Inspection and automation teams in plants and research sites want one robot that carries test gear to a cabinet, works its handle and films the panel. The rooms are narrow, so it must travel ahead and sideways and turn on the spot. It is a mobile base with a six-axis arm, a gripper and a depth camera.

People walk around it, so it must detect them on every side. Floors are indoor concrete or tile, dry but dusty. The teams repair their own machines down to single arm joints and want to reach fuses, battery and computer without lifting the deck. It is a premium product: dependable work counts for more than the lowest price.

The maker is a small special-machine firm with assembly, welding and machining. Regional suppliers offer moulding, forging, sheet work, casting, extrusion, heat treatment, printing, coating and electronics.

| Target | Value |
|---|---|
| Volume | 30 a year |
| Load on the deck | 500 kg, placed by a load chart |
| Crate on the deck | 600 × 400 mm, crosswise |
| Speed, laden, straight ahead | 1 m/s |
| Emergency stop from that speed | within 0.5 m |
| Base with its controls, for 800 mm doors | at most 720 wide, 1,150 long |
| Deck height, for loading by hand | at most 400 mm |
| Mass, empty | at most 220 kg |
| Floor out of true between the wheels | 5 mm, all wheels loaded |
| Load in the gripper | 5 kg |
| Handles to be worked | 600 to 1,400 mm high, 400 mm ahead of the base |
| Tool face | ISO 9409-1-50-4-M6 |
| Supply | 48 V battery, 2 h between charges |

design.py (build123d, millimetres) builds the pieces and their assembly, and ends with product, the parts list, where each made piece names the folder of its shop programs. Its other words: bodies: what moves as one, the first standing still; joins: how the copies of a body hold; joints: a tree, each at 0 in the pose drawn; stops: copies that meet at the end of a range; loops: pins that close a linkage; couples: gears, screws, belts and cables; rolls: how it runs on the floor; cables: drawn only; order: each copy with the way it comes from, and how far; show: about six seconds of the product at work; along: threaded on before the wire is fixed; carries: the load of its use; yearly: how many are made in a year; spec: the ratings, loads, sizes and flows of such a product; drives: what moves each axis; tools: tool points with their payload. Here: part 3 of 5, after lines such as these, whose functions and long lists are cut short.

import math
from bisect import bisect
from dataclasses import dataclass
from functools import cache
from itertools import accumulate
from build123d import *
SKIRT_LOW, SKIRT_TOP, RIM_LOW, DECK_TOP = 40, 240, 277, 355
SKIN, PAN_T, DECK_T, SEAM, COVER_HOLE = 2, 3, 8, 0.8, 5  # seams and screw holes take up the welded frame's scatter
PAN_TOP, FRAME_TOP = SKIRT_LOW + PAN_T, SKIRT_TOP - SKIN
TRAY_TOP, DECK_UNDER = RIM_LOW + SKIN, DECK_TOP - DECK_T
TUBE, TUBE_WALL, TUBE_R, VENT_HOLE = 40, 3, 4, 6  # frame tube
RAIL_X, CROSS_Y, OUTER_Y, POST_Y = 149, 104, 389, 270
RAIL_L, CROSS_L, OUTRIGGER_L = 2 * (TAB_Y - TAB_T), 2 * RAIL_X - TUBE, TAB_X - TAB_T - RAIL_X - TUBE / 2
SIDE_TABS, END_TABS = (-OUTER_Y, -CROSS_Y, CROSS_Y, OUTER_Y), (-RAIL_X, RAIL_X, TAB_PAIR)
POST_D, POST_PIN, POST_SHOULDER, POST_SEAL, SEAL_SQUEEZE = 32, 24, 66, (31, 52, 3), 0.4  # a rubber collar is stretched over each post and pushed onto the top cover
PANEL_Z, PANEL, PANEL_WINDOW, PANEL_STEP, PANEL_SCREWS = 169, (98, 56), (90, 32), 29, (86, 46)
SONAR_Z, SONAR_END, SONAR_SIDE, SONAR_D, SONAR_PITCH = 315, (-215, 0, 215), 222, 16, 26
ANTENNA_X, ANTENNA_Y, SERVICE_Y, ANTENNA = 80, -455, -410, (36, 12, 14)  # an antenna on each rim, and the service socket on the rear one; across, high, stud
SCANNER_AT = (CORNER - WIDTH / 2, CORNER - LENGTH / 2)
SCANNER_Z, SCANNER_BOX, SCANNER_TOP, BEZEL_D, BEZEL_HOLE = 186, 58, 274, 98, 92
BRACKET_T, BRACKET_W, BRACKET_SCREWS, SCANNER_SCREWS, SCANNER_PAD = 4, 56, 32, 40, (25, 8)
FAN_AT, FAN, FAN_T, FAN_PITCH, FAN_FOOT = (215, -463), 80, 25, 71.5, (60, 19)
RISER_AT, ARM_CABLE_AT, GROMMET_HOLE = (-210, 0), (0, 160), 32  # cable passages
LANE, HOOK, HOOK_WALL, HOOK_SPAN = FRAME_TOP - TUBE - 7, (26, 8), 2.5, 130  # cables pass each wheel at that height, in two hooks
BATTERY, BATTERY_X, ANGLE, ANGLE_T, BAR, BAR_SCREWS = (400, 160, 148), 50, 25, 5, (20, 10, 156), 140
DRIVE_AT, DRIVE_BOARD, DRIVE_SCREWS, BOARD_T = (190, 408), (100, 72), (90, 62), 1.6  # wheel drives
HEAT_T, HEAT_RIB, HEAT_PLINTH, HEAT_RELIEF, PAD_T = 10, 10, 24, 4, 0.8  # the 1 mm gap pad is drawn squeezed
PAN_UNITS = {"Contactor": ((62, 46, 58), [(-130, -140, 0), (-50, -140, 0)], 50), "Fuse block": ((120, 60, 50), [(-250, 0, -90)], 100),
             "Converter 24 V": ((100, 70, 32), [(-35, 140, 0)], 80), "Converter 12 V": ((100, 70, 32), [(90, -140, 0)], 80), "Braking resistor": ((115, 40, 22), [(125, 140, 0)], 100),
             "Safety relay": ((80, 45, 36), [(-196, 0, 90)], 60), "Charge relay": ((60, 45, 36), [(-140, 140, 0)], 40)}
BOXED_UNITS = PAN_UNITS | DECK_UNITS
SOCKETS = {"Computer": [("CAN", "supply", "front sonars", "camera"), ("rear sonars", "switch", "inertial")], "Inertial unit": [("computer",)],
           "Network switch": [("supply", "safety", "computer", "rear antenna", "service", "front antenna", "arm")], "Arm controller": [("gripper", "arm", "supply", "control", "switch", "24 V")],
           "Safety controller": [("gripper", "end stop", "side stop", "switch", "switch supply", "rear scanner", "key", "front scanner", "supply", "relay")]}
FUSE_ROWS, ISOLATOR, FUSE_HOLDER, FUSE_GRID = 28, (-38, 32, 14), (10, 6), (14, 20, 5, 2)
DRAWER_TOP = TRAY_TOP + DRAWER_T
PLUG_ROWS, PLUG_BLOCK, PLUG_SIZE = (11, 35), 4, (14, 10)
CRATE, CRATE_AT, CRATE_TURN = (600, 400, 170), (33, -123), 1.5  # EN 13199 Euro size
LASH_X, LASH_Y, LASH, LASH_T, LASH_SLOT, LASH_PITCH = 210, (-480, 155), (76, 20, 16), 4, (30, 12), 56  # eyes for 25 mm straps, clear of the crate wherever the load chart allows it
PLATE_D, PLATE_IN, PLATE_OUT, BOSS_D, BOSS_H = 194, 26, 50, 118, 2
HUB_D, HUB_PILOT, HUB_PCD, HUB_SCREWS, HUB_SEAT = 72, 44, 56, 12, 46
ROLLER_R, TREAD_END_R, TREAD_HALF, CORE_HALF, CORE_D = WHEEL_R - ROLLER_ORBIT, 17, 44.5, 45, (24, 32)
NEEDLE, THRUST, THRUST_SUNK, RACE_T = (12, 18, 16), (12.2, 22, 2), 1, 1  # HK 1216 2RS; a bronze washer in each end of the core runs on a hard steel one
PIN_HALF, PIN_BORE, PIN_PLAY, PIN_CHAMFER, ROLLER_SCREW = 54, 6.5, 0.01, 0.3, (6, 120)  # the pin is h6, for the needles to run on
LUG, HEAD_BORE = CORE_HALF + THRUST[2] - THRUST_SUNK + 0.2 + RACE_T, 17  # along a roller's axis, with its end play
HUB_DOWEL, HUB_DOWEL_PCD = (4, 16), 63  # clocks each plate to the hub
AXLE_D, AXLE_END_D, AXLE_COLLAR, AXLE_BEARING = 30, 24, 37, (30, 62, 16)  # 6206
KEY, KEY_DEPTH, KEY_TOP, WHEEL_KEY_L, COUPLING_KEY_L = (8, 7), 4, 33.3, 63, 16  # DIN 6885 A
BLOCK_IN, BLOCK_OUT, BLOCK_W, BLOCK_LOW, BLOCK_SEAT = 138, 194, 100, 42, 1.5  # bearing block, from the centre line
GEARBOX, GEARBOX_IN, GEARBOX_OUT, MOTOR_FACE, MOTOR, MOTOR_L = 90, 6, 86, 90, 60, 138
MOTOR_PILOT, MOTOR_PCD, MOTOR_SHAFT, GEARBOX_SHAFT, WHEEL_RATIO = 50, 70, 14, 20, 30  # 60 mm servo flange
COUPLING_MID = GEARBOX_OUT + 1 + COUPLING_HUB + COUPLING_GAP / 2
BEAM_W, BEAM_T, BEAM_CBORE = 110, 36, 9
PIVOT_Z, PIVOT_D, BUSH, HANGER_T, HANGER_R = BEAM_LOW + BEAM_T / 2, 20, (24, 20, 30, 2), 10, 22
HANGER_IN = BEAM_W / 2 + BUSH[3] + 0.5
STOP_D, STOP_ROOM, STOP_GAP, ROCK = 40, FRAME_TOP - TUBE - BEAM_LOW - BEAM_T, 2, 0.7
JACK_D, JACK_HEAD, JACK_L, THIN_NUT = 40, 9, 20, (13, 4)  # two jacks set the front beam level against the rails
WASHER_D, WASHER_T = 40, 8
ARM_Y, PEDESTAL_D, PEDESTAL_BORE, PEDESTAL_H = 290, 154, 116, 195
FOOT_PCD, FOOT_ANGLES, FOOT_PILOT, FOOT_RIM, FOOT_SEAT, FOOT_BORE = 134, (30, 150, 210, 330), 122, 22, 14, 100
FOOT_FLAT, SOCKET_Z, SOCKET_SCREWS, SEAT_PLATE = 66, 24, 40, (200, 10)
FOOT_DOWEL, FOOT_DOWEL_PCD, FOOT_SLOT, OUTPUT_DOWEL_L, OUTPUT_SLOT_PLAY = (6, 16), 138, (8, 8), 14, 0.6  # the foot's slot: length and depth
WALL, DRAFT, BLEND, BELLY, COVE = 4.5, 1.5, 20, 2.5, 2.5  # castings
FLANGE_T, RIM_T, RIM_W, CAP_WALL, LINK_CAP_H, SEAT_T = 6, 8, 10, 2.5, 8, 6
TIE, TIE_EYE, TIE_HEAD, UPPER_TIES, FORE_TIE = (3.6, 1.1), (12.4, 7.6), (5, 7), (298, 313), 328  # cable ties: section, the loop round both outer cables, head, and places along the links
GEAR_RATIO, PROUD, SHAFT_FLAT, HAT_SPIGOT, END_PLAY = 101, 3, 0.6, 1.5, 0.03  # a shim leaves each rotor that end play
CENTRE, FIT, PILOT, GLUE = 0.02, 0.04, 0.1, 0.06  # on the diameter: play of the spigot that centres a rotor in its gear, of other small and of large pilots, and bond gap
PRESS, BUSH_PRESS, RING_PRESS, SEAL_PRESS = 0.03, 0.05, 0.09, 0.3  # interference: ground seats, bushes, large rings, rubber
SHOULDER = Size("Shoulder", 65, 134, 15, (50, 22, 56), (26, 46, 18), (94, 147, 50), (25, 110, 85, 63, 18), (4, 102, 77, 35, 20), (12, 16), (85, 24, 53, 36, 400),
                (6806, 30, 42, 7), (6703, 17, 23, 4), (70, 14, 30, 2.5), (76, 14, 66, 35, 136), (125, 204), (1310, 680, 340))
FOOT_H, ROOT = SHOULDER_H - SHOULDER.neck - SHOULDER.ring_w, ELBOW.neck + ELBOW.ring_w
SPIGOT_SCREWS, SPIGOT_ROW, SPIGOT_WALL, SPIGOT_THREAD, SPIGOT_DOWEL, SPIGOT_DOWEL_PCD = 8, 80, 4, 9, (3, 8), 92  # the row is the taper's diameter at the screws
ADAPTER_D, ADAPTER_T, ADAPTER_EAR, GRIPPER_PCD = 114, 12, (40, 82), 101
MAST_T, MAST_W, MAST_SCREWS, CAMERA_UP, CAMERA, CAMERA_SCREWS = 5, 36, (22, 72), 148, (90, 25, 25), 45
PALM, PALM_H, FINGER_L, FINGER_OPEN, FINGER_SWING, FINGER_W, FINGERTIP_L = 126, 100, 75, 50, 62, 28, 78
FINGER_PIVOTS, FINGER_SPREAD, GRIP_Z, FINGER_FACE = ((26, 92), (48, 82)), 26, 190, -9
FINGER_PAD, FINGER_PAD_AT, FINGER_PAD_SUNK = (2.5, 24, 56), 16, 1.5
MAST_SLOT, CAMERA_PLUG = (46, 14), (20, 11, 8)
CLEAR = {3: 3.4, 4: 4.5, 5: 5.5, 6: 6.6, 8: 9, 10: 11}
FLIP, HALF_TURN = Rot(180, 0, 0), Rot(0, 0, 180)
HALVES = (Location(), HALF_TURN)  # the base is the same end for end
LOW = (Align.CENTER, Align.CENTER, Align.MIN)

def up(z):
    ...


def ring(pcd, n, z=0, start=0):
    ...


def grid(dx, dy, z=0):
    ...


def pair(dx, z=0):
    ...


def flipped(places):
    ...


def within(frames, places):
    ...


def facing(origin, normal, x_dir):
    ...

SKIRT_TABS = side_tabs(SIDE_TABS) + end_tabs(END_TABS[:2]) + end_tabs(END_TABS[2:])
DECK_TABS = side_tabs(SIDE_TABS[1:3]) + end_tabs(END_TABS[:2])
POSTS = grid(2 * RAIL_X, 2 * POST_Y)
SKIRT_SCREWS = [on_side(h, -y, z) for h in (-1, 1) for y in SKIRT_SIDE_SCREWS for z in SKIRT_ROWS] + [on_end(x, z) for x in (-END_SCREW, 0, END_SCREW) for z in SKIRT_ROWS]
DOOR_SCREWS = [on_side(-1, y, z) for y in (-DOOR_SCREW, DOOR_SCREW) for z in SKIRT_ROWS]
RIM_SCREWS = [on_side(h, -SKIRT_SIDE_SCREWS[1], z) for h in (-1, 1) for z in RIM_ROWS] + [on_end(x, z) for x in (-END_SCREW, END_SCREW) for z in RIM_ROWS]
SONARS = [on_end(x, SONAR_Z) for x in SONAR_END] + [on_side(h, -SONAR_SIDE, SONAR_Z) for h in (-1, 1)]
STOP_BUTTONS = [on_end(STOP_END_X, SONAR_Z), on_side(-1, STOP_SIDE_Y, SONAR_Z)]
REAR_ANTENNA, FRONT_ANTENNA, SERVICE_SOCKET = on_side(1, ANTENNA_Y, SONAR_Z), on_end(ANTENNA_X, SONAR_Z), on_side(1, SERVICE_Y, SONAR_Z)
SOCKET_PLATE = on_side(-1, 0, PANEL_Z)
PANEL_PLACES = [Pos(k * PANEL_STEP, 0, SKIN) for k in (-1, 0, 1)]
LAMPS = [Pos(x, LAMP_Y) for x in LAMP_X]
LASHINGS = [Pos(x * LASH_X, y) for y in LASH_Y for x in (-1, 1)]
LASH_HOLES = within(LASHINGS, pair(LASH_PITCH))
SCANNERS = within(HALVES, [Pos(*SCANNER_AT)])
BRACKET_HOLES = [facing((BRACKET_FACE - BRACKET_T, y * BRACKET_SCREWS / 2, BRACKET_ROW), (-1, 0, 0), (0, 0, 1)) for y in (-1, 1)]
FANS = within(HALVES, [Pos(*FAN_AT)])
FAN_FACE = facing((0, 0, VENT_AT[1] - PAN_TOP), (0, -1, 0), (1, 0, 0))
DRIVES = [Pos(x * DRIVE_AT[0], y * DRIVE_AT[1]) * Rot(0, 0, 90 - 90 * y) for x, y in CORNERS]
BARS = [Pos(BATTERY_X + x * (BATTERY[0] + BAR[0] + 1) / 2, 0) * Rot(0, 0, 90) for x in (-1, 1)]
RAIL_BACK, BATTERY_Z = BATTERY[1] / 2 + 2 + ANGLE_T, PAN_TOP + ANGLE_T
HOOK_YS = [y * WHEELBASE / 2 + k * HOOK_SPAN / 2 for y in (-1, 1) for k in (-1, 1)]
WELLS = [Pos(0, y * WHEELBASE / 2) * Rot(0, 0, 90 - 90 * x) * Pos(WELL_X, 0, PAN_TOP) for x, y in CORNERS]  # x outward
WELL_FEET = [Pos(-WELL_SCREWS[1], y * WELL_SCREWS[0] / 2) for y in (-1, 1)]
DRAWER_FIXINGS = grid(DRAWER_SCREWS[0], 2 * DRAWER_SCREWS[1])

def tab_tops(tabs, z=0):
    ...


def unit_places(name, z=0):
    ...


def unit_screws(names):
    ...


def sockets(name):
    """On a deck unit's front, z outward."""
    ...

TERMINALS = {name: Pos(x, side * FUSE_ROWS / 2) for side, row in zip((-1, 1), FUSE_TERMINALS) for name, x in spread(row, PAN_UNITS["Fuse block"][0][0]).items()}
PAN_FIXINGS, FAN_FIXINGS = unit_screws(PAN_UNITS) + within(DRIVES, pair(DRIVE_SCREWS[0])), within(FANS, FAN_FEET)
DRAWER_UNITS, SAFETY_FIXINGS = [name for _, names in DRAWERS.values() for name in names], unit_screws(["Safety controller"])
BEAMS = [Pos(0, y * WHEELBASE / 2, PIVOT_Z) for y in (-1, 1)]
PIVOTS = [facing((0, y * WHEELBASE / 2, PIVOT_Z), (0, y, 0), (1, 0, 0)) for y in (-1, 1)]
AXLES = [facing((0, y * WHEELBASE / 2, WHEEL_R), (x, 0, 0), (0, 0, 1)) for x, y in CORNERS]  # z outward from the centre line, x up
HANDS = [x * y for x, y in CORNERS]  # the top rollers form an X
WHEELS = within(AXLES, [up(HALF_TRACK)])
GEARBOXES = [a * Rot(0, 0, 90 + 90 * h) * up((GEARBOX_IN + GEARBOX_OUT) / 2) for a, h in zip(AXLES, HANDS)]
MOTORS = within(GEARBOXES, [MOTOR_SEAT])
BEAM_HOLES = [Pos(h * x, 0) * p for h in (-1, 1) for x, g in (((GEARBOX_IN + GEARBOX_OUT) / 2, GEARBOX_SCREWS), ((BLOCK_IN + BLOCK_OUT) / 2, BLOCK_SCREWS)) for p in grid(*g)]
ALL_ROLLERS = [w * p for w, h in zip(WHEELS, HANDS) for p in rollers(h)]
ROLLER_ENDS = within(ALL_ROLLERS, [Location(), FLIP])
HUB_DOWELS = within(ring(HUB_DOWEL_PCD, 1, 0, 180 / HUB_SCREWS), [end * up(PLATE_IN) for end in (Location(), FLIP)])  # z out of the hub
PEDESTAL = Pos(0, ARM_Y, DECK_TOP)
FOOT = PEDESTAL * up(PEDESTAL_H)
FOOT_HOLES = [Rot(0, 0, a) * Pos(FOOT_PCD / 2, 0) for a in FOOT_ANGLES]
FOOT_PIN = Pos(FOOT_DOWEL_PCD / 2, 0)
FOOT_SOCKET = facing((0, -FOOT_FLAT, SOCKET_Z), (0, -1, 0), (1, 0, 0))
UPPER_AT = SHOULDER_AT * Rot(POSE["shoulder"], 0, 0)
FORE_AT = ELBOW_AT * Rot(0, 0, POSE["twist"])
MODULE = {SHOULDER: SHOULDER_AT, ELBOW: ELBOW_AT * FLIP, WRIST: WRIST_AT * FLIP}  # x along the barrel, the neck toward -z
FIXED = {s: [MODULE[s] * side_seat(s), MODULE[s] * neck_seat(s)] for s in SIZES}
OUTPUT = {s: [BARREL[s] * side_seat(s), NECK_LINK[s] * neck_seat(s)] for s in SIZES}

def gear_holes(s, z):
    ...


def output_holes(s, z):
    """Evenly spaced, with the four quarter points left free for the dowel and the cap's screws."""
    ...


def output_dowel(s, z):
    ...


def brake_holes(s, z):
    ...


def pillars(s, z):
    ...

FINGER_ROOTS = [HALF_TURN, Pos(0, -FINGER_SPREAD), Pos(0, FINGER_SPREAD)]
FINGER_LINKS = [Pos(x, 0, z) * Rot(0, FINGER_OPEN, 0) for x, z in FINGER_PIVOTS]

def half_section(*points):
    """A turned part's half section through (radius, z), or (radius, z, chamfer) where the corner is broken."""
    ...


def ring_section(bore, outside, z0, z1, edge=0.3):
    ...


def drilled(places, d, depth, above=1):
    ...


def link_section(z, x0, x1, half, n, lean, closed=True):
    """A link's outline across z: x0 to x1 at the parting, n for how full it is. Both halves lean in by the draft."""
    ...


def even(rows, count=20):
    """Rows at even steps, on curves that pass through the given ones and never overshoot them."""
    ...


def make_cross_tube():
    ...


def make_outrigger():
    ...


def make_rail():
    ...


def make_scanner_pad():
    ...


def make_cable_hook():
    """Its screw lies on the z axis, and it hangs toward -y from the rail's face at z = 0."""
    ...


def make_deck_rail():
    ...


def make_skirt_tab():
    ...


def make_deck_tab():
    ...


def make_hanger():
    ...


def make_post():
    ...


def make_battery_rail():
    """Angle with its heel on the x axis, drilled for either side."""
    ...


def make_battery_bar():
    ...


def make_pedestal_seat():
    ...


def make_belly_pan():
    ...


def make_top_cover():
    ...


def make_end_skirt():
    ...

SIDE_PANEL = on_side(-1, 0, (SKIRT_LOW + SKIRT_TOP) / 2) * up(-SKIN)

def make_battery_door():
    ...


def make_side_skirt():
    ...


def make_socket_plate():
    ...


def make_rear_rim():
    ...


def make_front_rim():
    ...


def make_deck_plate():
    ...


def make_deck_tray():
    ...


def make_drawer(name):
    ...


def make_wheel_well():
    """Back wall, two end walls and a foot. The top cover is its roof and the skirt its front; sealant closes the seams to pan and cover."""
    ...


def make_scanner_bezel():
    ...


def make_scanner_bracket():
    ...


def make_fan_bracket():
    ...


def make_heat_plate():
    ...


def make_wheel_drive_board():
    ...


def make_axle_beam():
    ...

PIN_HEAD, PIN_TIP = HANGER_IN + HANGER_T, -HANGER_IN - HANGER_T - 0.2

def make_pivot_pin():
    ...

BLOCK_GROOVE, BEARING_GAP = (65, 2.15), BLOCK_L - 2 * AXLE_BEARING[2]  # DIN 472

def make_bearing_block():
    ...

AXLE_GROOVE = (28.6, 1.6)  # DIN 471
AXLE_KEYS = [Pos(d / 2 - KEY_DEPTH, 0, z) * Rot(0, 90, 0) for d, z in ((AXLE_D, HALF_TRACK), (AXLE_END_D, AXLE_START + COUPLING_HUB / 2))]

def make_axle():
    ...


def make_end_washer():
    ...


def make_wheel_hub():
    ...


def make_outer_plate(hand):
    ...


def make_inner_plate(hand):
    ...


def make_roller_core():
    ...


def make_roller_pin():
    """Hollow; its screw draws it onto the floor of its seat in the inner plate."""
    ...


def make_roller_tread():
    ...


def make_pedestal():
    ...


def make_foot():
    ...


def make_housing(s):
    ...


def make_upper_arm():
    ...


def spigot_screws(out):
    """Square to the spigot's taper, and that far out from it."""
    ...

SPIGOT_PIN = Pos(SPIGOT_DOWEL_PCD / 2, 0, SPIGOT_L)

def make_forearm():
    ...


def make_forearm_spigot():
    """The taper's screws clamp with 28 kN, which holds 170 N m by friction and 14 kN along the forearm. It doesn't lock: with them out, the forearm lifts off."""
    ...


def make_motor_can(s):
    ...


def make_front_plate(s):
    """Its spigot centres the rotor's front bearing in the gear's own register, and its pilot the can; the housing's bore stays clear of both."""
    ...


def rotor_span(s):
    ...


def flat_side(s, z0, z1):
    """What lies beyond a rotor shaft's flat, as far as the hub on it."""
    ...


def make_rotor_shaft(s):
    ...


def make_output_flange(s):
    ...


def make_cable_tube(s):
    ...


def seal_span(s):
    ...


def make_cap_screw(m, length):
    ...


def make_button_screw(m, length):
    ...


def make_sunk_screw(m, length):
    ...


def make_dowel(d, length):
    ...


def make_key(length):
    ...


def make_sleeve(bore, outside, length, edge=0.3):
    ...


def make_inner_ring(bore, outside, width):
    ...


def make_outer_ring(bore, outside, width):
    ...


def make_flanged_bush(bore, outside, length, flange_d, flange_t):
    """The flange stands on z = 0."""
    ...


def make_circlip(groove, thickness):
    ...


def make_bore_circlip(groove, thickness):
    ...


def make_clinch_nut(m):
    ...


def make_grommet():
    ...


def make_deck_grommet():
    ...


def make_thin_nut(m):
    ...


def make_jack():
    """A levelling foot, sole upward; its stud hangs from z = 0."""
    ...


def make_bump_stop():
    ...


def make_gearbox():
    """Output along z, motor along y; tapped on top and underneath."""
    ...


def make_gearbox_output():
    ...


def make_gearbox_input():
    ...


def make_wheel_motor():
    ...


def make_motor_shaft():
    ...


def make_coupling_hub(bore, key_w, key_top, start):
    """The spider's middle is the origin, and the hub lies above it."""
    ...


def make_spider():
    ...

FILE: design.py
# ---------------------------------------------------------------- bought: electrics of the base
@cache
def make_unit(name):
    """A boxed unit with two tapped holes underneath, and terminals on top or, under the deck, sockets in its front; those that run warm have fins."""
    (l, w, h), _, pitch = BOXED_UNITS[name]
    finned = name in ("Converter 24 V", "Converter 12 V", "Braking resistor", "Computer", "Arm controller")
    with BuildPart() as unit:
        if name == "Contactor":
            Box(l, w / 2, 12, align=LOW)
            Cylinder(w / 2 - 2, h - 8, align=LOW)
            with Locations(pair(20)):
                Cylinder(4, h, align=LOW)
        else:
            Box(l, w, h - 4 * (finned or name in PAN_UNITS), align=LOW)
            fillet(unit.edges().filter_by(Axis.Z), 3)
            if name == "Fuse block":
                with Locations(*TERMINALS.values()):
                    Cylinder(5, h, align=LOW)
                front = facing((0, -w / 2, h / 2 - 2), (0, -1, 0), (1, 0, 0))
                with Locations(front * Pos(ISOLATOR[0], 0)):
                    Cylinder(ISOLATOR[1] / 2, 4, align=LOW)
                    Box(6, ISOLATOR[1] - 2, ISOLATOR[2], align=LOW)
                with Locations(front * Pos(-ISOLATOR[0] / 2, 0)), GridLocations(*FUSE_GRID):
                    Cylinder(FUSE_HOLDER[0] / 2, FUSE_HOLDER[1], align=LOW)
            elif name in PAN_UNITS:
                Box(0.75 * l, 14, h, align=LOW)
            else:
                with Locations(*sockets(name).values()):
                    Box(min(PLUG_SIZE[0], l / len(SOCKETS[name][0]) - 3), PLUG_SIZE[1], PLUG_BLOCK, align=LOW)
            if finned:
                with Locations(up(h - 4)), GridLocations(l / 8, 1, 7, 1):
                    Box(2, w - 4, 3, align=LOW)
        drilled(flipped(pair(pitch)), 4, 10)
    return unit.part


@cache
def make_battery():
    l, w, h = BATTERY
    with BuildPart() as battery:
        Box(l, w, h, align=LOW)
        fillet(battery.edges().filter_by(Axis.Z), 6)
        with Locations((-l / 2, 0, h - 40)):
            Box(24, 70, 28)
        with Locations((l / 2, 0, h - 40)):
            Box(40, 100, 26, mode=Mode.SUBTRACT)
    return battery.part


@cache
def make_scanner():
    lid, top = FRAME_TOP - SCANNER_Z, SCANNER_TOP - SCANNER_Z
    with BuildPart() as scanner:
        Box(SCANNER_BOX, SCANNER_BOX, lid - 2, align=LOW)
        fillet(scanner.edges().filter_by(Axis.Z), 6)
        revolve(half_section((0, lid - 2), (29, lid - 2), (29, lid + 10, 1), (25, lid + 10), (27.5, top - 5), (28, top - 5), (28, top, 1.5), (0, top)), Axis.Z)
        drilled(flipped(pair(SCANNER_SCREWS)), 4, 10)
    return scanner.part


@cache
def make_sonar():
    with BuildPart() as sonar:
        with Locations(up(-13.6)):
            Box(45, 20, BOARD_T, align=LOW)
        with Locations(pair(SONAR_PITCH, -12)):
            Cylinder(SONAR_D / 2, 12.5, align=LOW)
        drilled(pair(SONAR_PITCH, 0.5), SONAR_D - 3, 1.5)
    return sonar.part


@cache
def make_panel_device(kind):
    """A 22 mm button, switch or socket; the panel's face is z = 0."""
    with BuildPart() as device:
        revolve(half_section((0, -34), (9.5, -34, 1), (9.5, -14), (11, -14, 0.6), (11, 0), (0, 0)), Axis.Z)
        if kind == "lamp":
            revolve(half_section((0, 0), (12.5, 0), (12.5, 2, 0.8), (8, 2), (8, 1), (7, 1), (7, 2), (0, 2)), Axis.Z)
        elif kind == "stop":
            revolve(half_section((0, 0), (15, 0), (15, 8), (10, 8), (10, 15), (20, 15), (20, 24, 4), (0, 26)), Axis.Z)
        elif kind == "service":
            revolve(half_section((0, 0), (15, 0), (15, 3, 1), (0, 3)), Axis.Z)
            with Locations(up(3)):
                Box(11.9, 8.3, 30, mode=Mode.SUBTRACT)  # IEC 60603-7 (RJ45) jack
        else:
            with BuildSketch():
                RectangleRounded(PANEL_STEP - 2, 40, 4)
            extrude(amount=4)
            Cylinder(10.5, 8, align=LOW)
            if kind == "socket":
                drilled(ring(10, 3, 8, 90), 3, 8)
            elif kind == "key":
                Box(4, 18, 13, align=LOW)
    return device.part


@cache
def make_antenna():
    d, height, stud = ANTENNA
    with BuildPart() as antenna:
        revolve(half_section((0, -stud), (11, -stud, 0.6), (11, 0), (d / 2, 0), (d / 2, height, 4), (0, height)), Axis.Z)
    return antenna.part


@cache
def make_panel_nut():
    with BuildPart() as nut:
        with BuildSketch():
            RegularPolygon(14, 6, rotation=30)
            Circle(11, mode=Mode.SUBTRACT)
        extrude(amount=-4)
    return nut.part


@cache
def make_fan():
    with BuildPart() as fan:
        with BuildSketch():
            RectangleRounded(FAN, FAN, 4)
            Circle(FAN / 2 - 2, mode=Mode.SUBTRACT)
            Circle(16)
            with PolarLocations(FAN / 3, 7):
                Rectangle(FAN / 3 - 1, 3, rotation=20)
            with Locations(grid(FAN_PITCH, FAN_PITCH)):
                Circle(CLEAR[4] / 2, mode=Mode.SUBTRACT)
        extrude(amount=FAN_T)
    return fan.part


@cache
def make_gap_pad():
    with BuildPart() as pad:
        Box(DRIVE_BOARD[0] - 2 * HEAT_RIB - 2, HEAT_PLINTH, PAD_T, align=LOW)
    return pad.part


@cache
def make_lashing_eye():
    """The strap passes under its arch, along y."""
    (l, w, h), t, (slot, room) = LASH, LASH_T, LASH_SLOT
    with BuildPart() as eye:
        Box(l, w, t, align=LOW)
        Box(slot + 2 * t, w, h, align=LOW)
        fillet(eye.edges().filter_by(Axis.Y).group_by(Axis.Z)[-1], t)
        Box(slot, 2 * w, room, align=LOW, mode=Mode.SUBTRACT)
        drilled(pair(LASH_PITCH, t), CLEAR[6], t + 1)
    return eye.part


@cache
def make_crate():
    (l, w, h), foot, band, inset, t = CRATE, 12, 28, 17, 2.5
    with BuildPart() as crate:
        Box(l - 2 * inset, w - 2 * inset, h, align=LOW)
        with BuildSketch(Plane.XY.offset(foot)):
            RectangleRounded(l, w, 12)
        extrude(amount=4)
        with BuildSketch(Plane.XY.offset(h - band)):
            RectangleRounded(l, w, 12)
        extrude(amount=band)
        for plane, half, reach, steps in ((Plane.YZ, w / 2, l / 2, (19, 44, 69, 94)), (Plane.XZ, l / 2, w / 2, (19, 42, 65))):
            rib = [(half - 1, foot + 4), (half - 8, foot + 20), (half - 8, h - band - 10), (half - 1, h - band)]  # waisted, with a gusset at each end
            with BuildSketch(*(plane.offset(side * (reach - k)) for side in (-1, 1) for k in steps)):
                Polygon(*rib, *((-x, z) for x, z in rib[::-1]), align=None)
            extrude(amount=2, both=True)
        with Locations([(0, y * w / 2, h - band / 2) for y in (-1, 1)]):
            Box(l - 24, 10, band - 6, mode=Mode.SUBTRACT)  # channel in the long rims
        with Locations([(0, y * (w / 2 - 85), foot + 4) for y in (-1, 1)]):
            Box(l - 2 * inset + 8, 10, 32, align=LOW)  # clips for a label
        with BuildSketch(Plane.YZ):  # hand grips
            with Locations((0, h - band - 13)):
                Trapezoid(140, 28, 70, rotation=180)
            with Locations((0, h - band - 11)):
                Trapezoid(128, 24, 70, rotation=180, mode=Mode.SUBTRACT)
        extrude(amount=l / 2 - 6, both=True)
        with Locations(up(4)):
            Box(l - 2 * inset - 2 * t, w - 2 * inset - 2 * t, h, align=LOW, mode=Mode.SUBTRACT)
        with Locations(up(h - 3)):
            Box(l - 12, w - 12, 3, align=LOW, mode=Mode.SUBTRACT)  # stacking ledge
    return crate.part


# ---------------------------------------------------------------- bought: parts of an arm drive
@cache
def make_flexspline(s):
    r, front = s.gear[3] / 2 - 0.1, 3 - s.ring_w
    with BuildPart() as hat:
        revolve(half_section((r - 0.8, front), (r, front), (r, s.hat), (s.gear[1] / 2, s.hat), (s.gear[1] / 2, s.plate, 0.3), (s.spline_d / 2, s.plate, 0.3), (s.spline_d / 2, s.hat + 1),
                             (r - 0.8, s.hat + 1)), Axis.Z)
        drilled(gear_holes(s, s.plate), CLEAR[s.screw], 4)
    return hat.part


def raceway(s, r):
    middle = (s.hat - PROUD) / 2
    return [(r, middle - 3), (r + 3, middle), (r, middle + 3)]


@cache
def make_outer_race(s):
    r = s.spline_d / 2 + 0.05
    with BuildPart() as race:
        revolve(half_section((r, -PROUD), *raceway(s, r), (r, s.hat), (s.gear[1] / 2, s.hat), (s.gear[1] / 2, -PROUD, 0.3)), Axis.Z)
        drilled(gear_holes(s, s.hat), CLEAR[s.screw], s.gear[4] + 1)
    return race.part


@cache
def make_inner_race(s):
    r, bore = s.spline_d / 2, s.gear[3] / 2 + 2
    with BuildPart() as race:
        revolve(half_section((bore, -PROUD - 1), (r, -PROUD - 1), *raceway(s, r), (r, s.hat - 1), (bore, s.hat - 1)), Axis.Z)
    return race.part


@cache
def make_circular_spline(s):
    with BuildPart() as spline:
        revolve(half_section((s.gear[3] / 2, -s.ring_w, 0.4), (s.spline_d / 2, -s.ring_w, 0.4), (s.spline_d / 2, -PROUD - 1), (s.gear[3] / 2, -PROUD - 1)), Axis.Z)
        drilled(output_holes(s, -PROUD - 1) + output_dowel(s, -PROUD - 1), s.screw, s.ring_w)
    return spline.part


@cache
def make_wave_generator(s):
    with BuildPart() as cam:
        revolve(ring_section(s.end_d, s.gear[3] - 1.9, 3 - s.ring_w, s.cam_end), Axis.Z)
        add(flat_side(s, 3.3 - s.ring_w, s.cam_end - 0.3))
    return cam.part


@cache
def make_stator(s):
    bore = s.motor[2] / 2 + 0.5
    with BuildPart() as stator:
        revolve(half_section((bore, s.stator, 2), (s.motor[0] / 2, s.stator, 1), (s.motor[0] / 2, s.rear - 1, 0.3), (bore, s.rear - 1, 2)), Axis.Z)
        with Locations(ring(s.motor[2] + 1, 12, s.stator, 15)):
            Box(s.motor[0] / 5, 1.5, s.motor[1], align=LOW, mode=Mode.SUBTRACT)
    return stator.part


@cache
def make_rotor(s):
    with BuildPart() as rotor:
        revolve(ring_section(s.motor[3], s.motor[2], *rotor_span(s)), Axis.Z)
    return rotor.part


@cache
def make_brake(s):
    bore, slot, disc = s.bearing[1] / 2 + 2.5, s.brake[0] / 2 - 6, s.brake_end - 4.5
    with BuildPart() as brake:
        revolve(half_section((bore, s.back), (s.brake[0] / 2, s.back, 0.3), (s.brake[0] / 2, s.brake_end, 0.3), (bore, s.brake_end), (bore, disc + 2.1), (slot, disc + 2.1), (slot, disc - 0.1), (bore, disc - 0.1)), Axis.Z)
        drilled(brake_holes(s, s.brake_end), CLEAR[3], s.brake[1] + 1)
        drilled(pillars(s, s.brake_end), 7, s.brake[1] + 1)
    return brake.part


@cache
def make_brake_disc(s):
    bore, hub, rim, disc = s.end_d / 2, s.bearing[1] / 2 + 2, s.brake[0] / 2 - 7.5, s.brake_end - 4.5
    with BuildPart() as rotor:
        revolve(half_section((bore, s.back + 1, 0.3), (hub, s.back + 1), (hub, disc), (max(rim, hub + 2), disc), (max(rim, hub + 2), disc + 2), (hub, disc + 2), (hub, s.brake_end + 0.5), (bore, s.brake_end + 0.5)), Axis.Z)
        add(flat_side(s, s.back + 1.3, s.brake_end + 0.5))
    return rotor.part


@cache
def make_encoder_board(s):
    with BuildPart() as board:
        with Locations(up(s.reader)):
            Cylinder(s.encoder_d / 2, BOARD_T, align=LOW)
        if s.encoder_d < s.brake[0]:  # ears out to the brake's screws
            with Locations(brake_holes(s, s.reader)):
                Box(7, 7, BOARD_T, align=LOW)
        with Locations(ring(s.encoder_d - 9, 1, s.reader, 330)):
            Box(4, 9, BOARD_T + 2.5, align=LOW)
        drilled([up(s.reader + BOARD_T)], s.tube[0], BOARD_T + 1)
        drilled(brake_holes(s, s.reader + BOARD_T), 3.2, BOARD_T + 1)
    return board.part


@cache
def make_pillar(s):
    with BuildPart() as pillar:
        with BuildSketch():
            RegularPolygon(2.5, 6, major_radius=False, rotation=30)
        extrude(amount=s.board[3])
        revolve(half_section((0, 1 - s.stud), (1.5, 1 - s.stud, 0.3), (1.5, 0), (0, 0)), Axis.Z)
        drilled([up(s.board[3])], 3, 8)
    return pillar.part


@cache
def make_lip_seal(s):
    lip, r, (front, back) = s.spline_d / 2 - 0.15, s.spline_d / 2 + 6 + SEAL_PRESS / 2, seal_span(s)
    with BuildPart() as seal:
        revolve(half_section((lip + 0.8, front), (r, front), (r, back, 0.3), (r - 1.5, back), (r - 1.5, front + 1.2), (lip + 1.8, front + 1.2), (lip + 1.2, back), (lip, back - 0.8)), Axis.Z)
    return seal.part


# ---------------------------------------------------------------- bought: arm plug, gripper, camera
@cache
def make_arm_socket():
    with BuildPart() as socket:
        with BuildSketch():
            RectangleRounded(SOCKET_SCREWS + 10, 30, 4)
        extrude(amount=4)
        Box(28, 24, 14, align=LOW)
        drilled(pair(SOCKET_SCREWS, 4), CLEAR[3], 5)
    return socket.part


@cache
def make_arm_plug():
    with BuildPart() as plug:
        for z, w, h, r in ((4, 32, 30, 4), (48, 30, 28, 6)):
            with BuildSketch(Plane.XY.offset(z)):
                RectangleRounded(w, h, r)
        loft()
        revolve(half_section((0, 48), (11, 48), (11, 56), (9.5, 56), (9.5, 72, 3), (0, 72)), Axis.Z)
        Box(28, 24, 14, align=LOW, mode=Mode.SUBTRACT)
    return plug.part


@cache
def make_tool_port(height):
    with BuildPart() as port:
        revolve(half_section((0, -11), (4, -11, 0.5), (4, 0), (5, 0), (5, height, 0.6), (0, height)), Axis.Z)
    return port.part


LINK_W, LINK_T, LINK_PIN = 12, 18, 6


@cache
def make_palm():
    with BuildPart() as palm:
        with BuildSketch():
            RectangleRounded(PALM, PALM, 36)
        extrude(amount=PALM_H)
        chamfer(palm.edges().group_by(Axis.Z)[0], 6)
        chamfer(palm.edges().group_by(Axis.Z)[-1], 3)
        with Locations(within(FINGER_ROOTS, [Pos(FINGER_PIVOTS[0][0] - 10, 0, PALM_H - 30)])):
            Box(PALM, LINK_T + 0.2, 40, align=(Align.MIN, Align.CENTER, Align.MIN), mode=Mode.SUBTRACT)
        drilled(within(FINGER_ROOTS, [p * Rot(90, 0, 0) for p in FINGER_LINKS]), LINK_PIN + 0.06, FINGER_W / 2, above=FINGER_W / 2)
        drilled(flipped(ring(GRIPPER_PCD, 4, 0, 45)), 5, 12)
    return palm.part


@cache
def make_finger_link():
    with BuildPart() as link:
        with BuildSketch(Plane.XZ):
            with Locations((0, FINGER_L / 2)):
                SlotCenterToCenter(FINGER_L, LINK_W, rotation=90)
        extrude(amount=LINK_T / 2, both=True)
        with Locations([up(z) * Rot(90, 0, 0) for z in (0, FINGER_L)]):
            Cylinder(LINK_PIN / 2, FINGER_W - 0.4)
    return link.part


@cache
def make_fingertip():
    dx, dz = (b - a for a, b in zip(*FINGER_PIVOTS))
    with BuildPart() as tip:
        with BuildSketch(Plane.XZ) as side:
            Polygon((FINGER_FACE, -8), (dx + 2, dz - 10), (dx + 10, dz), (12, 34), (4, FINGERTIP_L), (FINGER_FACE, FINGERTIP_L), align=None)
            fillet(side.vertices(), 4)
        extrude(amount=FINGER_W / 2, both=True)
        with Locations(up(10)):
            Box(PALM, LINK_T + 0.2, 40, align=(Align.CENTER, Align.CENTER, Align.MAX), mode=Mode.SUBTRACT)
        drilled([Pos(x, 0, z) * Rot(90, 0, 0) for x, z in ((0, 0), (dx, dz))], LINK_PIN + 0.06, FINGER_W, above=FINGER_W)
        add(make_finger_pad(), mode=Mode.SUBTRACT)
    return tip.part


@cache
def make_finger_pad():
    with BuildPart() as pad:
        with Locations((FINGER_FACE + FINGER_PAD_SUNK, 0, FINGER_PAD_AT)):
            Box(*FINGER_PAD, align=(Align.MAX, Align.CENTER, Align.MIN))
    return pad.part


@cache
def make_palm_port(d, height):
    with BuildPart() as port:
        revolve(half_section((0, 0), (d / 2, 0), (d / 2, height, 0.8), (0, height)), Axis.Z)
    return port.part


@cache
def make_camera():
    l, h, depth = CAMERA
    with BuildPart() as camera:
        with BuildSketch():
            RectangleRounded(l, h, 10)
        extrude(amount=depth)
        fillet(camera.edges().group_by(Axis.Z)[0], 2)
        drilled([Pos(x, 0, depth) for x in (-32, -17, 12, 33)], 10, 1)
        drilled(flipped(pair(CAMERA_SCREWS)), 3, 6)
    return camera.part


@cache
def make_camera_plug():
    with BuildPart() as plug:
        with BuildSketch():
            RectangleRounded(*CAMERA_PLUG[1:], 3)
        extrude(amount=CAMERA_PLUG[0])
        chamfer(plug.edges().group_by(Axis.Z)[-1], 1.5)
    return plug.part


def tie_eye(rows, z):
    """The middle of a tie's second loop, on the link's -y side."""
    _, x0, x1, half, _ = min(even(rows, 400), key=lambda row: abs(row[0] - z))
    return Pos((x0 + x1) / 2, -half - 0.6 - TIE[1] - TIE_EYE[1] / 2, z)


@cache
def make_tie_loop():
    with BuildPart() as loop:
        with BuildSketch():
            SlotOverall(*(size + 2 * TIE[1] for size in TIE_EYE))
            SlotOverall(*TIE_EYE, mode=Mode.SUBTRACT)
        extrude(amount=TIE[0] / 2 - 0.2, both=True)
    return loop.part


def make_cable_tie(rows, z):
    """A strap round a link at that place, with its head on the inner side and a second loop round the cables."""
    fine, (width, t) = even(rows, 400), TIE
    edges = [min(fine, key=lambda row: abs(row[0] - z - side * width / 2)) for side in (-1, 1)]
    outer, inner = (Solid.make_loft([link_section(at, x0 - gap, x1 + gap, half + gap, n, math.tan(math.radians(DRAFT))) for at, x0, x1, half, n in edges]) for gap in (0.2 + t, 0.2))
    with BuildPart() as tie:
        add(outer.cut(inner))
        add(tie_eye(rows, z) * make_tie_loop())
        with Locations((max(row[2] for row in edges) + 0.5, 0, z)):
            Box(*TIE_HEAD, width + 2, align=(Align.MIN, Align.CENTER, Align.CENTER))
    return tie.part


@cache
def make_bundle_tie():
    with BuildPart() as tie:
        add(make_tie_loop())
        with Locations((0, -(TIE_EYE[1] + TIE[1]) / 2)):
            Box(*TIE_HEAD, TIE[0] + 2, align=(Align.CENTER, Align.MAX, Align.CENTER))
    return tie.part


# ---------------------------------------------------------------- assembly
def held(s, *places):
    """Places on both drives of a module, as they stand in the housing."""
    return within(FIXED[s], places or [Location()])


def driven(s, *places):
    """The same on their outputs."""
    return within(OUTPUT[s], places or [Location()])


def on_board(s, places):
    return within(FIXED[s][:1], places)


def bearing_places(s):
    return up(s.can + 2 - s.bearing[3]), up(s.rear)


def make_shim(s):
    return make_sleeve(s.bearing[2] - 4.5, s.bearing[2] - 0.1, 1 - END_PLAY, 0.1)

FRAME_Z, DECK_FRAME_Z, ALONG = FRAME_TOP - TUBE / 2, DECK_UNDER - TUBE / 2, Rot(0, 0, 90)
HOOKS = within(HALVES, [facing((-RAIL_X - TUBE / 2, y, FRAME_Z), (-1, 0, 0), (0, -1, 0)) for y in HOOK_YS])
OUTRIGGER_X = RAIL_X + (TUBE + OUTRIGGER_L) / 2
AXLE_BEARINGS = within(AXLES, [up(BLOCK_IN), up(BLOCK_OUT - AXLE_BEARING[2])])
SHAFT_ENDS = within(WHEELS, [up(PLATE_OUT)]) + within(PIVOTS, [up(PIN_TIP) * FLIP])
HAND_WHEELS = {h: [w for w, k in zip(WHEELS, HANDS) if k == h] for h in (1, -1)}
FAN_PLACES = within(FANS, [up(PAN_TOP) * FAN_FACE])
STOP_PLACES, ANTENNAS = within([HALF_TURN], STOP_BUTTONS), [REAR_ANTENNA, HALF_TURN * FRONT_ANTENNA]
BEAM_TOPS = [within([b], pair(2 * RAIL_X, BEAM_T / 2)) for b in BEAMS]
FORE_ROOT = FORE_AT * up(ROOT)
PANEL_NUTS = within([up(FRAME_TOP)], LAMPS) + within([SOCKET_PLATE * up(-SKIN)], PANEL_PLACES) + within([*STOP_PLACES, *ANTENNAS[::-1], SERVICE_SOCKET], [up(-SKIN)])

if __name__ == "__main__":
    assembly = Compound(children=[
        *[h * Pos(-RAIL_X, 0, FRAME_Z) * ALONG * make_rail() for h in HALVES],  # Rail
        *[Pos(x * RAIL_X, 0, DECK_FRAME_Z) * ALONG * make_deck_rail() for x in (-1, 1)],  # Deck rail
        *[Pos(0, y * CROSS_Y, z) * make_cross_tube() for z in (FRAME_Z, DECK_FRAME_Z) for y in (-1, 1)],  # Cross tube
        *[h * Pos(-OUTRIGGER_X, y, z) * make_outrigger() for z, ys in ((FRAME_Z, SIDE_TABS), (DECK_FRAME_Z, SIDE_TABS[1:3])) for h in HALVES for y in ys],  # Outrigger
        *[up(PAN_TOP) * p * make_skirt_tab() for p in SKIRT_TABS],  # Skirt tab
        *[up(TRAY_TOP) * p * make_deck_tab() for p in DECK_TABS],  # Deck tab
        *[b * Rot(0, 0, a) * Rot(90, 0, 0) * up(HANGER_IN) * make_hanger() for b in BEAMS for a in (0, 180)],  # Hanger
        *[up(FRAME_TOP) * p * make_post() for p in POSTS],  # Post
        *[h * Pos(0, RAIL_BACK, PAN_TOP) * HALF_TURN * make_battery_rail() for h in HALVES],  # Battery rail
        *[h * facing((-RAIL_X - TUBE / 2, SCANNER_AT[1], FRAME_Z), (-1, 0, 0), (0, -1, 0)) * make_scanner_pad() for h in HALVES],  # Scanner pad
        *[p * make_cable_hook() for p in HOOKS],  # Cable hook
        *[p * up(HOOK_WALL) * make_button_screw(3, 6) for p in HOOKS],  # Hook screw
        Pos(0, ARM_Y, DECK_UNDER - SEAT_PLATE[1]) * make_pedestal_seat(),  # Pedestal seat-1
        *[b * make_axle_beam() for b in BEAMS],  # Axle beam
        *[b * Rot(a, 0, 0) * up(BEAM_W / 2) * make_flanged_bush(PIVOT_D + 0.02, BUSH[0] + BUSH_PRESS, *BUSH[1:]) for b in BEAMS for a in (90, -90)],  # Pivot bush
        *[p * make_pivot_pin() for p in PIVOTS],  # Pivot pin
        *[p * make_bump_stop() for p in BEAM_TOPS[0]],  # Bump stop
        *[p * up(STOP_ROOM - JACK_HEAD) * make_jack() for p in BEAM_TOPS[1]],  # Jack
        *[p * make_thin_nut(8) for p in BEAM_TOPS[1]],  # Jack nut
        *[p * make_cap_screw(8, 40) for p in within(BEAMS, within([up(BEAM_T / 2 - BEAM_CBORE)], BEAM_HOLES))],  # Beam screw
        *[a * up((BLOCK_IN + BLOCK_OUT) / 2) * make_bearing_block() for a in AXLES],  # Bearing block
        *[a * up((BLOCK_IN + BLOCK_OUT) / 2) * end * up(BEARING_GAP / 2) * make_bore_circlip(BLOCK_GROOVE[0], 2) for a in AXLES for end in (FLIP, Location())],  # Block circlip
        *[p * make_outer_ring(*AXLE_BEARING) for p in AXLE_BEARINGS],  # Axle bearing outer
        *[p * make_inner_ring(*AXLE_BEARING) for p in AXLE_BEARINGS],  # Axle bearing inner
        *[a * make_axle() for a in AXLES],  # Axle
        *[a * up(BLOCK_IN - AXLE_GROOVE[1] + 0.05) * make_circlip(AXLE_GROOVE[0], 1.5) for a in AXLES],  # Axle circlip
        *[a * AXLE_KEYS[0] * make_key(WHEEL_KEY_L) for a in AXLES],  # Wheel key
        *[a * AXLE_KEYS[1] * make_key(COUPLING_KEY_L) for a in AXLES],  # Coupling key
        *[a * up(COUPLING_MID) * make_coupling_hub(AXLE_END_D, KEY[0] + FIT, AXLE_END_D / 2 + KEY_TOP - AXLE_D, 60) for a in AXLES],  # Axle coupling hub
        *[a * up(COUPLING_MID) * make_spider() for a in AXLES],  # Coupling spider
        *[a * up(COUPLING_MID) * FLIP * make_coupling_hub(GEARBOX_SHAFT + FIT, 6 + FIT, GEARBOX_SHAFT / 2 + 2.8, 0) for a in AXLES],  # Gearbox coupling hub
        *[g * make_gearbox() for g in GEARBOXES],  # Gearbox
        *[a * up((GEARBOX_IN + GEARBOX_OUT) / 2) * make_gearbox_output() for a in AXLES],  # Gearbox output
        *[m * make_gearbox_input() for m in MOTORS],  # Gearbox input
        *[m * make_wheel_motor() for m in MOTORS],  # Wheel motor
        *[m * make_motor_shaft() for m in MOTORS],  # Wheel motor shaft
        *[p * make_cap_screw(5, 16) for p in within(MOTORS, ring(MOTOR_PCD, 4, 8, 45))],  # Motor screw
        *[w * make_wheel_hub() for w in WHEELS],  # Wheel hub
        *[p * up(-HUB_DOWEL[1] / 2) * make_dowel(*HUB_DOWEL) for p in within(WHEELS, HUB_DOWELS)],  # Hub dowel
        *[w * make_outer_plate(1) for w in HAND_WHEELS[1]],  # Outer plate A
        *[w * make_outer_plate(-1) for w in HAND_WHEELS[-1]],  # Outer plate B
        *[w * make_inner_plate(1) for w in HAND_WHEELS[1]],  # Inner plate A
        *[w * make_inner_plate(-1) for w in HAND_WHEELS[-1]],  # Inner plate B
        *[p * make_cap_screw(5, 80) for p in within(WHEELS, ring(HUB_PCD, HUB_SCREWS, HUB_SEAT))],  # Hub screw
        *[p * make_roller_core() for p in ALL_ROLLERS],  # Roller core
        *[p * make_roller_tread() for p in ALL_ROLLERS],  # Roller tread
        *[p * up(CORE_HALF - THRUST_SUNK - NEEDLE[2]) * make_sleeve(NEEDLE[0] + FIT - PIN_PLAY, *NEEDLE[1:]) for p in ROLLER_ENDS],  # Needle bearing
        *[p * up(CORE_HALF - THRUST_SUNK) * make_sleeve(THRUST[0], THRUST[1] + BUSH_PRESS, THRUST[2], 0.2) for p in ROLLER_ENDS],  # Thrust washer
        *[p * up(LUG - RACE_T) * make_sleeve(*THRUST[:2], RACE_T, 0.1) for p in ROLLER_ENDS],  # Thrust race
        *[p * make_roller_pin() for p in ALL_ROLLERS],  # Roller pin
        *[p * up(PIN_HALF) * make_cap_screw(*ROLLER_SCREW) for p in ALL_ROLLERS],  # Roller screw
        *[p * make_end_washer() for p in SHAFT_ENDS],  # End washer
        *[p * up(WASHER_T) * make_sunk_screw(10, 30) for p in SHAFT_ENDS],  # End screw
        *[up(SCANNER_Z) * p * make_scanner_bracket() for p in SCANNERS],  # Scanner bracket
        *[p * make_button_screw(5, 10) for p in within([up(SCANNER_Z)], within(SCANNERS, BRACKET_HOLES))],  # Bracket screw
        *[up(SCANNER_Z) * p * make_scanner() for p in SCANNERS],  # Scanner
        *[p * make_button_screw(4, 10) for p in within(SCANNERS, flipped(pair(SCANNER_SCREWS, SCANNER_Z - BRACKET_T)))],  # Scanner screw
        *[up(SKIRT_TOP) * p * make_scanner_bezel() for p in SCANNERS],  # Scanner bezel
        up(SKIRT_LOW) * make_belly_pan(),  # Belly pan-1
        *[up(SKIRT_LOW) * p * FLIP * make_button_screw(4, 10) for p in tab_tops(SKIRT_TABS) + PAN_FIXINGS],  # Pan screw
        *[up(SKIRT_LOW) * p * FLIP * make_button_screw(4, 8) for p in FAN_FIXINGS],  # Fan bracket screw
        *[p * make_unit("Contactor") for p in unit_places("Contactor", PAN_TOP)],  # Contactor
        *[p * make_unit("Fuse block") for p in unit_places("Fuse block", PAN_TOP)],  # Fuse block
        *[p * make_unit("Converter 24 V") for p in unit_places("Converter 24 V", PAN_TOP)],  # Converter 24 V
        *[p * make_unit("Converter 12 V") for p in unit_places("Converter 12 V", PAN_TOP)],  # Converter 12 V
        *[p * make_unit("Braking resistor") for p in unit_places("Braking resistor", PAN_TOP)],  # Braking resistor
        *[p * make_unit("Safety relay") for p in unit_places("Safety relay", PAN_TOP)],  # Safety relay
        *[p * make_unit("Charge relay") for p in unit_places("Charge relay", PAN_TOP)],  # Charge relay
        *[p * make_wheel_well() for p in WELLS],  # Wheel well
        *[p * up(SKIN) * make_clinch_nut(4) for p in within(WELLS, WELL_FEET)],  # Well nut
        *[p * up(-PAN_T) * FLIP * make_button_screw(4, 10) for p in within(WELLS, WELL_FEET)],  # Well screw
        up(TRAY_TOP) * make_drawer("Computer drawer"),  # Computer drawer-1
        up(TRAY_TOP) * make_drawer("Controller drawer"),  # Controller drawer-1
        *[up(TRAY_TOP) * p * FLIP * make_sunk_screw(4, 10) for p in unit_screws(DRAWER_UNITS)],  # Unit screw
        *[up(RIM_LOW) * p * FLIP * make_button_screw(4, 8) for p in DRAWER_FIXINGS],  # Drawer screw
        *[p * make_unit("Computer") for p in unit_places("Computer", DRAWER_TOP)],  # Computer
        *[p * make_unit("Network switch") for p in unit_places("Network switch", DRAWER_TOP)],  # Network switch
        *[p * make_unit("Safety controller") for p in unit_places("Safety controller", TRAY_TOP)],  # Safety controller
        *[up(RIM_LOW) * p * FLIP * make_button_screw(4, 10) for p in SAFETY_FIXINGS],  # Safety controller screw
        *[p * make_unit("Inertial unit") for p in unit_places("Inertial unit", DRAWER_TOP)],  # Inertial unit
        *[p * make_unit("Arm controller") for p in unit_places("Arm controller", DRAWER_TOP)],  # Arm controller
        *[up(PAN_TOP) * p * make_heat_plate() for p in DRIVES],  # Heat plate
        *[up(PAN_TOP + HEAT_T - PAD_T) * p * make_gap_pad() for p in DRIVES],  # Gap pad
        *[up(PAN_TOP + HEAT_T) * p * make_wheel_drive_board() for p in DRIVES],  # Wheel drive board
        *[p * make_button_screw(3, 8) for p in within(DRIVES, grid(*DRIVE_SCREWS, PAN_TOP + HEAT_T + BOARD_T))],  # Drive board screw
        *[up(PAN_TOP) * p * make_fan_bracket() for p in FANS],  # Fan bracket
        *[p * make_fan() for p in FAN_PLACES],  # Fan
        *[p * make_button_screw(4, 30) for p in within(FAN_PLACES, grid(FAN_PITCH, FAN_PITCH, FAN_T))],  # Fan screw
        Pos(BATTERY_X, 0, BATTERY_Z) * make_battery(),  # Battery-1
        *[up(BATTERY_Z) * p * make_battery_bar() for p in BARS],  # Battery bar
        *[p * make_cap_screw(5, 16) for p in within(BARS, pair(BAR_SCREWS, BATTERY_Z + BAR[1]))],  # Bar screw
        up(FRAME_TOP) * make_top_cover(),  # Top cover-1
        *[p * make_button_screw(4, 10) for p in tab_tops(SKIRT_TABS, SKIRT_TOP)],  # Top cover screw
        *[up(SKIRT_TOP - SEAL_SQUEEZE) * p * make_sleeve(*POST_SEAL) for p in POSTS],  # Post seal
        up(SKIRT_TOP) * LAMPS[0] * make_panel_device("lamp"),  # Green button-1
        up(SKIRT_TOP) * LAMPS[1] * make_panel_device("lamp"),  # Yellow button-1
        up(SKIRT_TOP) * LAMPS[2] * make_panel_device("lamp"),  # Amber button-1
        up(SKIRT_TOP) * LAMPS[3] * make_panel_device("lamp"),  # Red button-1
        *[h * make_end_skirt() for h in HALVES],  # End skirt
        SIDE_PANEL * make_side_skirt(),  # Side skirt-1
        HALF_TURN * SIDE_PANEL * make_battery_door(),  # Battery door-1
        *[p * make_button_screw(4, 10) for p in within(HALVES, SKIRT_SCREWS) + within(HALVES, DOOR_SCREWS)],  # Skirt screw
        SOCKET_PLATE * make_socket_plate(),  # Socket plate-1
        *[p * make_clinch_nut(3) for p in within([SOCKET_PLATE], flipped(grid(*PANEL_SCREWS, -SKIN)))],  # Clinch nut
        *[p * make_button_screw(3, 6) for p in within([SOCKET_PLATE], grid(*PANEL_SCREWS, SKIN))],  # Socket plate screw
        SOCKET_PLATE * PANEL_PLACES[0] * make_panel_device("socket"),  # Charging socket-1
        SOCKET_PLATE * PANEL_PLACES[1] * make_panel_device("key"),  # Key switch-1
        SOCKET_PLATE * PANEL_PLACES[2] * make_panel_device("button"),  # Brake release-1
        *[p * make_panel_device("stop") for p in STOP_PLACES],  # Stop button
        *[p * make_antenna() for p in ANTENNAS],  # Antenna
        SERVICE_SOCKET * make_panel_device("service"),  # Service socket-1
        *[p * make_panel_nut() for p in PANEL_NUTS],  # Panel nut
        *[Pos(*RISER_AT, z) * make_grommet() for z in (FRAME_TOP, RIM_LOW)],  # Grommet
        Pos(*ARM_CABLE_AT, DECK_UNDER) * make_deck_grommet(),  # Deck grommet-1
        up(RIM_LOW) * make_deck_tray(),  # Deck tray-1
        *[up(RIM_LOW) * p * FLIP * make_button_screw(4, 10) for p in tab_tops(DECK_TABS)],  # Tray screw
        Location() * make_rear_rim(),  # Rear rim-1
        HALF_TURN * make_front_rim(),  # Front rim-1
        *[p * make_button_screw(4, 10) for p in within(HALVES, RIM_SCREWS)],  # Rim screw
        *[p * make_sonar() for p in within(HALVES, SONARS)],  # Ultrasonic sensor
        up(DECK_UNDER) * make_deck_plate(),  # Deck plate-1
        *[p * make_sunk_screw(4, 16) for p in tab_tops(DECK_TABS, DECK_TOP)],  # Deck screw
        *[up(DECK_TOP) * p * make_sunk_screw(10, 25) for p in POSTS],  # Post screw
        *[up(DECK_TOP) * p * make_lashing_eye() for p in LASHINGS],  # Lashing eye
        *[up(DECK_TOP + LASH_T) * p * make_button_screw(6, 12) for p in LASH_HOLES],  # Lashing screw
        Pos(*CRATE_AT, DECK_TOP) * Rot(0, 0, CRATE_TURN) * make_crate(),  # Crate-1
        PEDESTAL * make_pedestal(),  # Pedestal-1
        *[PEDESTAL * up(-DECK_T - SEAT_PLATE[1]) * p * FLIP * make_cap_screw(8, 35) for p in FOOT_HOLES],  # Pedestal screw
        FOOT * FOOT_PIN * up(-9.5) * make_dowel(*FOOT_DOWEL),  # Foot dowel-1
        FOOT * make_foot(),  # Foot-1
        *[FOOT * up(FOOT_SEAT) * p * make_cap_screw(8, 30) for p in FOOT_HOLES],  # Foot screw
        FOOT * FOOT_SOCKET * make_arm_socket(),  # Arm socket-1
        FOOT * FOOT_SOCKET * make_arm_plug(),  # Arm plug-1
        *[FOOT * FOOT_SOCKET * p * make_cap_screw(3, 10) for p in pair(SOCKET_SCREWS, 4)],  # Arm socket screw
        UPPER_AT * make_upper_arm(),  # Upper arm-1
        FORE_ROOT * make_forearm_spigot(),  # Forearm spigot-1
        FORE_AT * make_forearm(),  # Forearm-1
        FORE_ROOT * SPIGOT_PIN * up(-SPIGOT_DOWEL[1] / 2) * make_dowel(*SPIGOT_DOWEL),  # Forearm dowel-1
        *[FORE_ROOT * p * make_cap_screw(4, 10) for p in spigot_screws(SPIGOT_WALL)],  # Forearm screw
        MODULE[SHOULDER] * make_housing(SHOULDER),  # Shoulder housing-1
        *[p * make_motor_can(SHOULDER) for p in held(SHOULDER)],  # Shoulder motor can
        *[p * make_stator(SHOULDER) for p in held(SHOULDER)],  # Shoulder stator
        *[p * make_rotor(SHOULDER) for p in held(SHOULDER)],  # Shoulder rotor
        *[p * make_rotor_shaft(SHOULDER) for p in held(SHOULDER)],  # Shoulder rotor shaft
        *[p * make_outer_ring(*SHOULDER.guide[1:]) for p in held(SHOULDER, up(SHOULDER.tip - SHOULDER.guide[3]))],  # Shoulder guide bearing outer
        *[p * make_inner_ring(*SHOULDER.guide[1:]) for p in driven(SHOULDER, up(SHOULDER.tip - SHOULDER.guide[3]))],  # Shoulder guide bearing inner
        *[p * make_outer_ring(*SHOULDER.bearing[1:]) for p in held(SHOULDER, *bearing_places(SHOULDER))],  # Shoulder bearing outer
        *[p * make_inner_ring(*SHOULDER.bearing[1:]) for p in held(SHOULDER, *bearing_places(SHOULDER))],  # Shoulder bearing inner
        *[p * make_shim(SHOULDER) for p in held(SHOULDER, up(SHOULDER.lip - 1 + END_PLAY))],  # Shoulder shim
        *[p * make_front_plate(SHOULDER) for p in held(SHOULDER)],  # Shoulder front plate
        *[p * make_wave_generator(SHOULDER) for p in held(SHOULDER)],  # Shoulder wave generator
        *[p * make_flexspline(SHOULDER) for p in held(SHOULDER)],  # Shoulder flexspline
        *[p * make_outer_race(SHOULDER) for p in held(SHOULDER)],  # Shoulder outer race
        *[p * make_inner_race(SHOULDER) for p in driven(SHOULDER)],  # Shoulder inner race
        *[p * make_circular_spline(SHOULDER) for p in driven(SHOULDER)],  # Shoulder circular spline
        *[p * make_cap_screw(SHOULDER.screw, SHOULDER.bolts[3]) for p in held(SHOULDER, *flipped(gear_holes(SHOULDER, -PROUD)))],  # Shoulder gear screw
        *[p * make_output_flange(SHOULDER) for p in driven(SHOULDER)],  # Shoulder output flange
        *[p * make_dowel(SHOULDER.screw, OUTPUT_DOWEL_L) for p in driven(SHOULDER, *output_dowel(SHOULDER, -SHOULDER.ring_w - 9))],  # Shoulder dowel
        *[p * make_cap_screw(SHOULDER.screw, SHOULDER.bolts[4]) for p in driven(SHOULDER, *flipped(output_holes(SHOULDER, -SHOULDER.ring_w - FLANGE_T - SHOULDER.web)))],  # Shoulder output screw
        *[p * make_cable_tube(SHOULDER) for p in driven(SHOULDER)],  # Shoulder cable tube
        *[p * make_brake(SHOULDER) for p in held(SHOULDER)],  # Shoulder brake
        *[p * make_brake_disc(SHOULDER) for p in held(SHOULDER)],  # Shoulder brake disc
        *[p * make_sleeve(SHOULDER.end_d + PRESS + GLUE, SHOULDER.bearing[1] + 5, 4.5) for p in held(SHOULDER, up(SHOULDER.brake_end + 0.5))],  # Shoulder motor encoder ring
        *[p * make_sleeve(SHOULDER.tube[0] + GLUE, SHOULDER.bearing[1] - 2, 2) for p in driven(SHOULDER, up(SHOULDER.reader - 3))],  # Shoulder output encoder ring
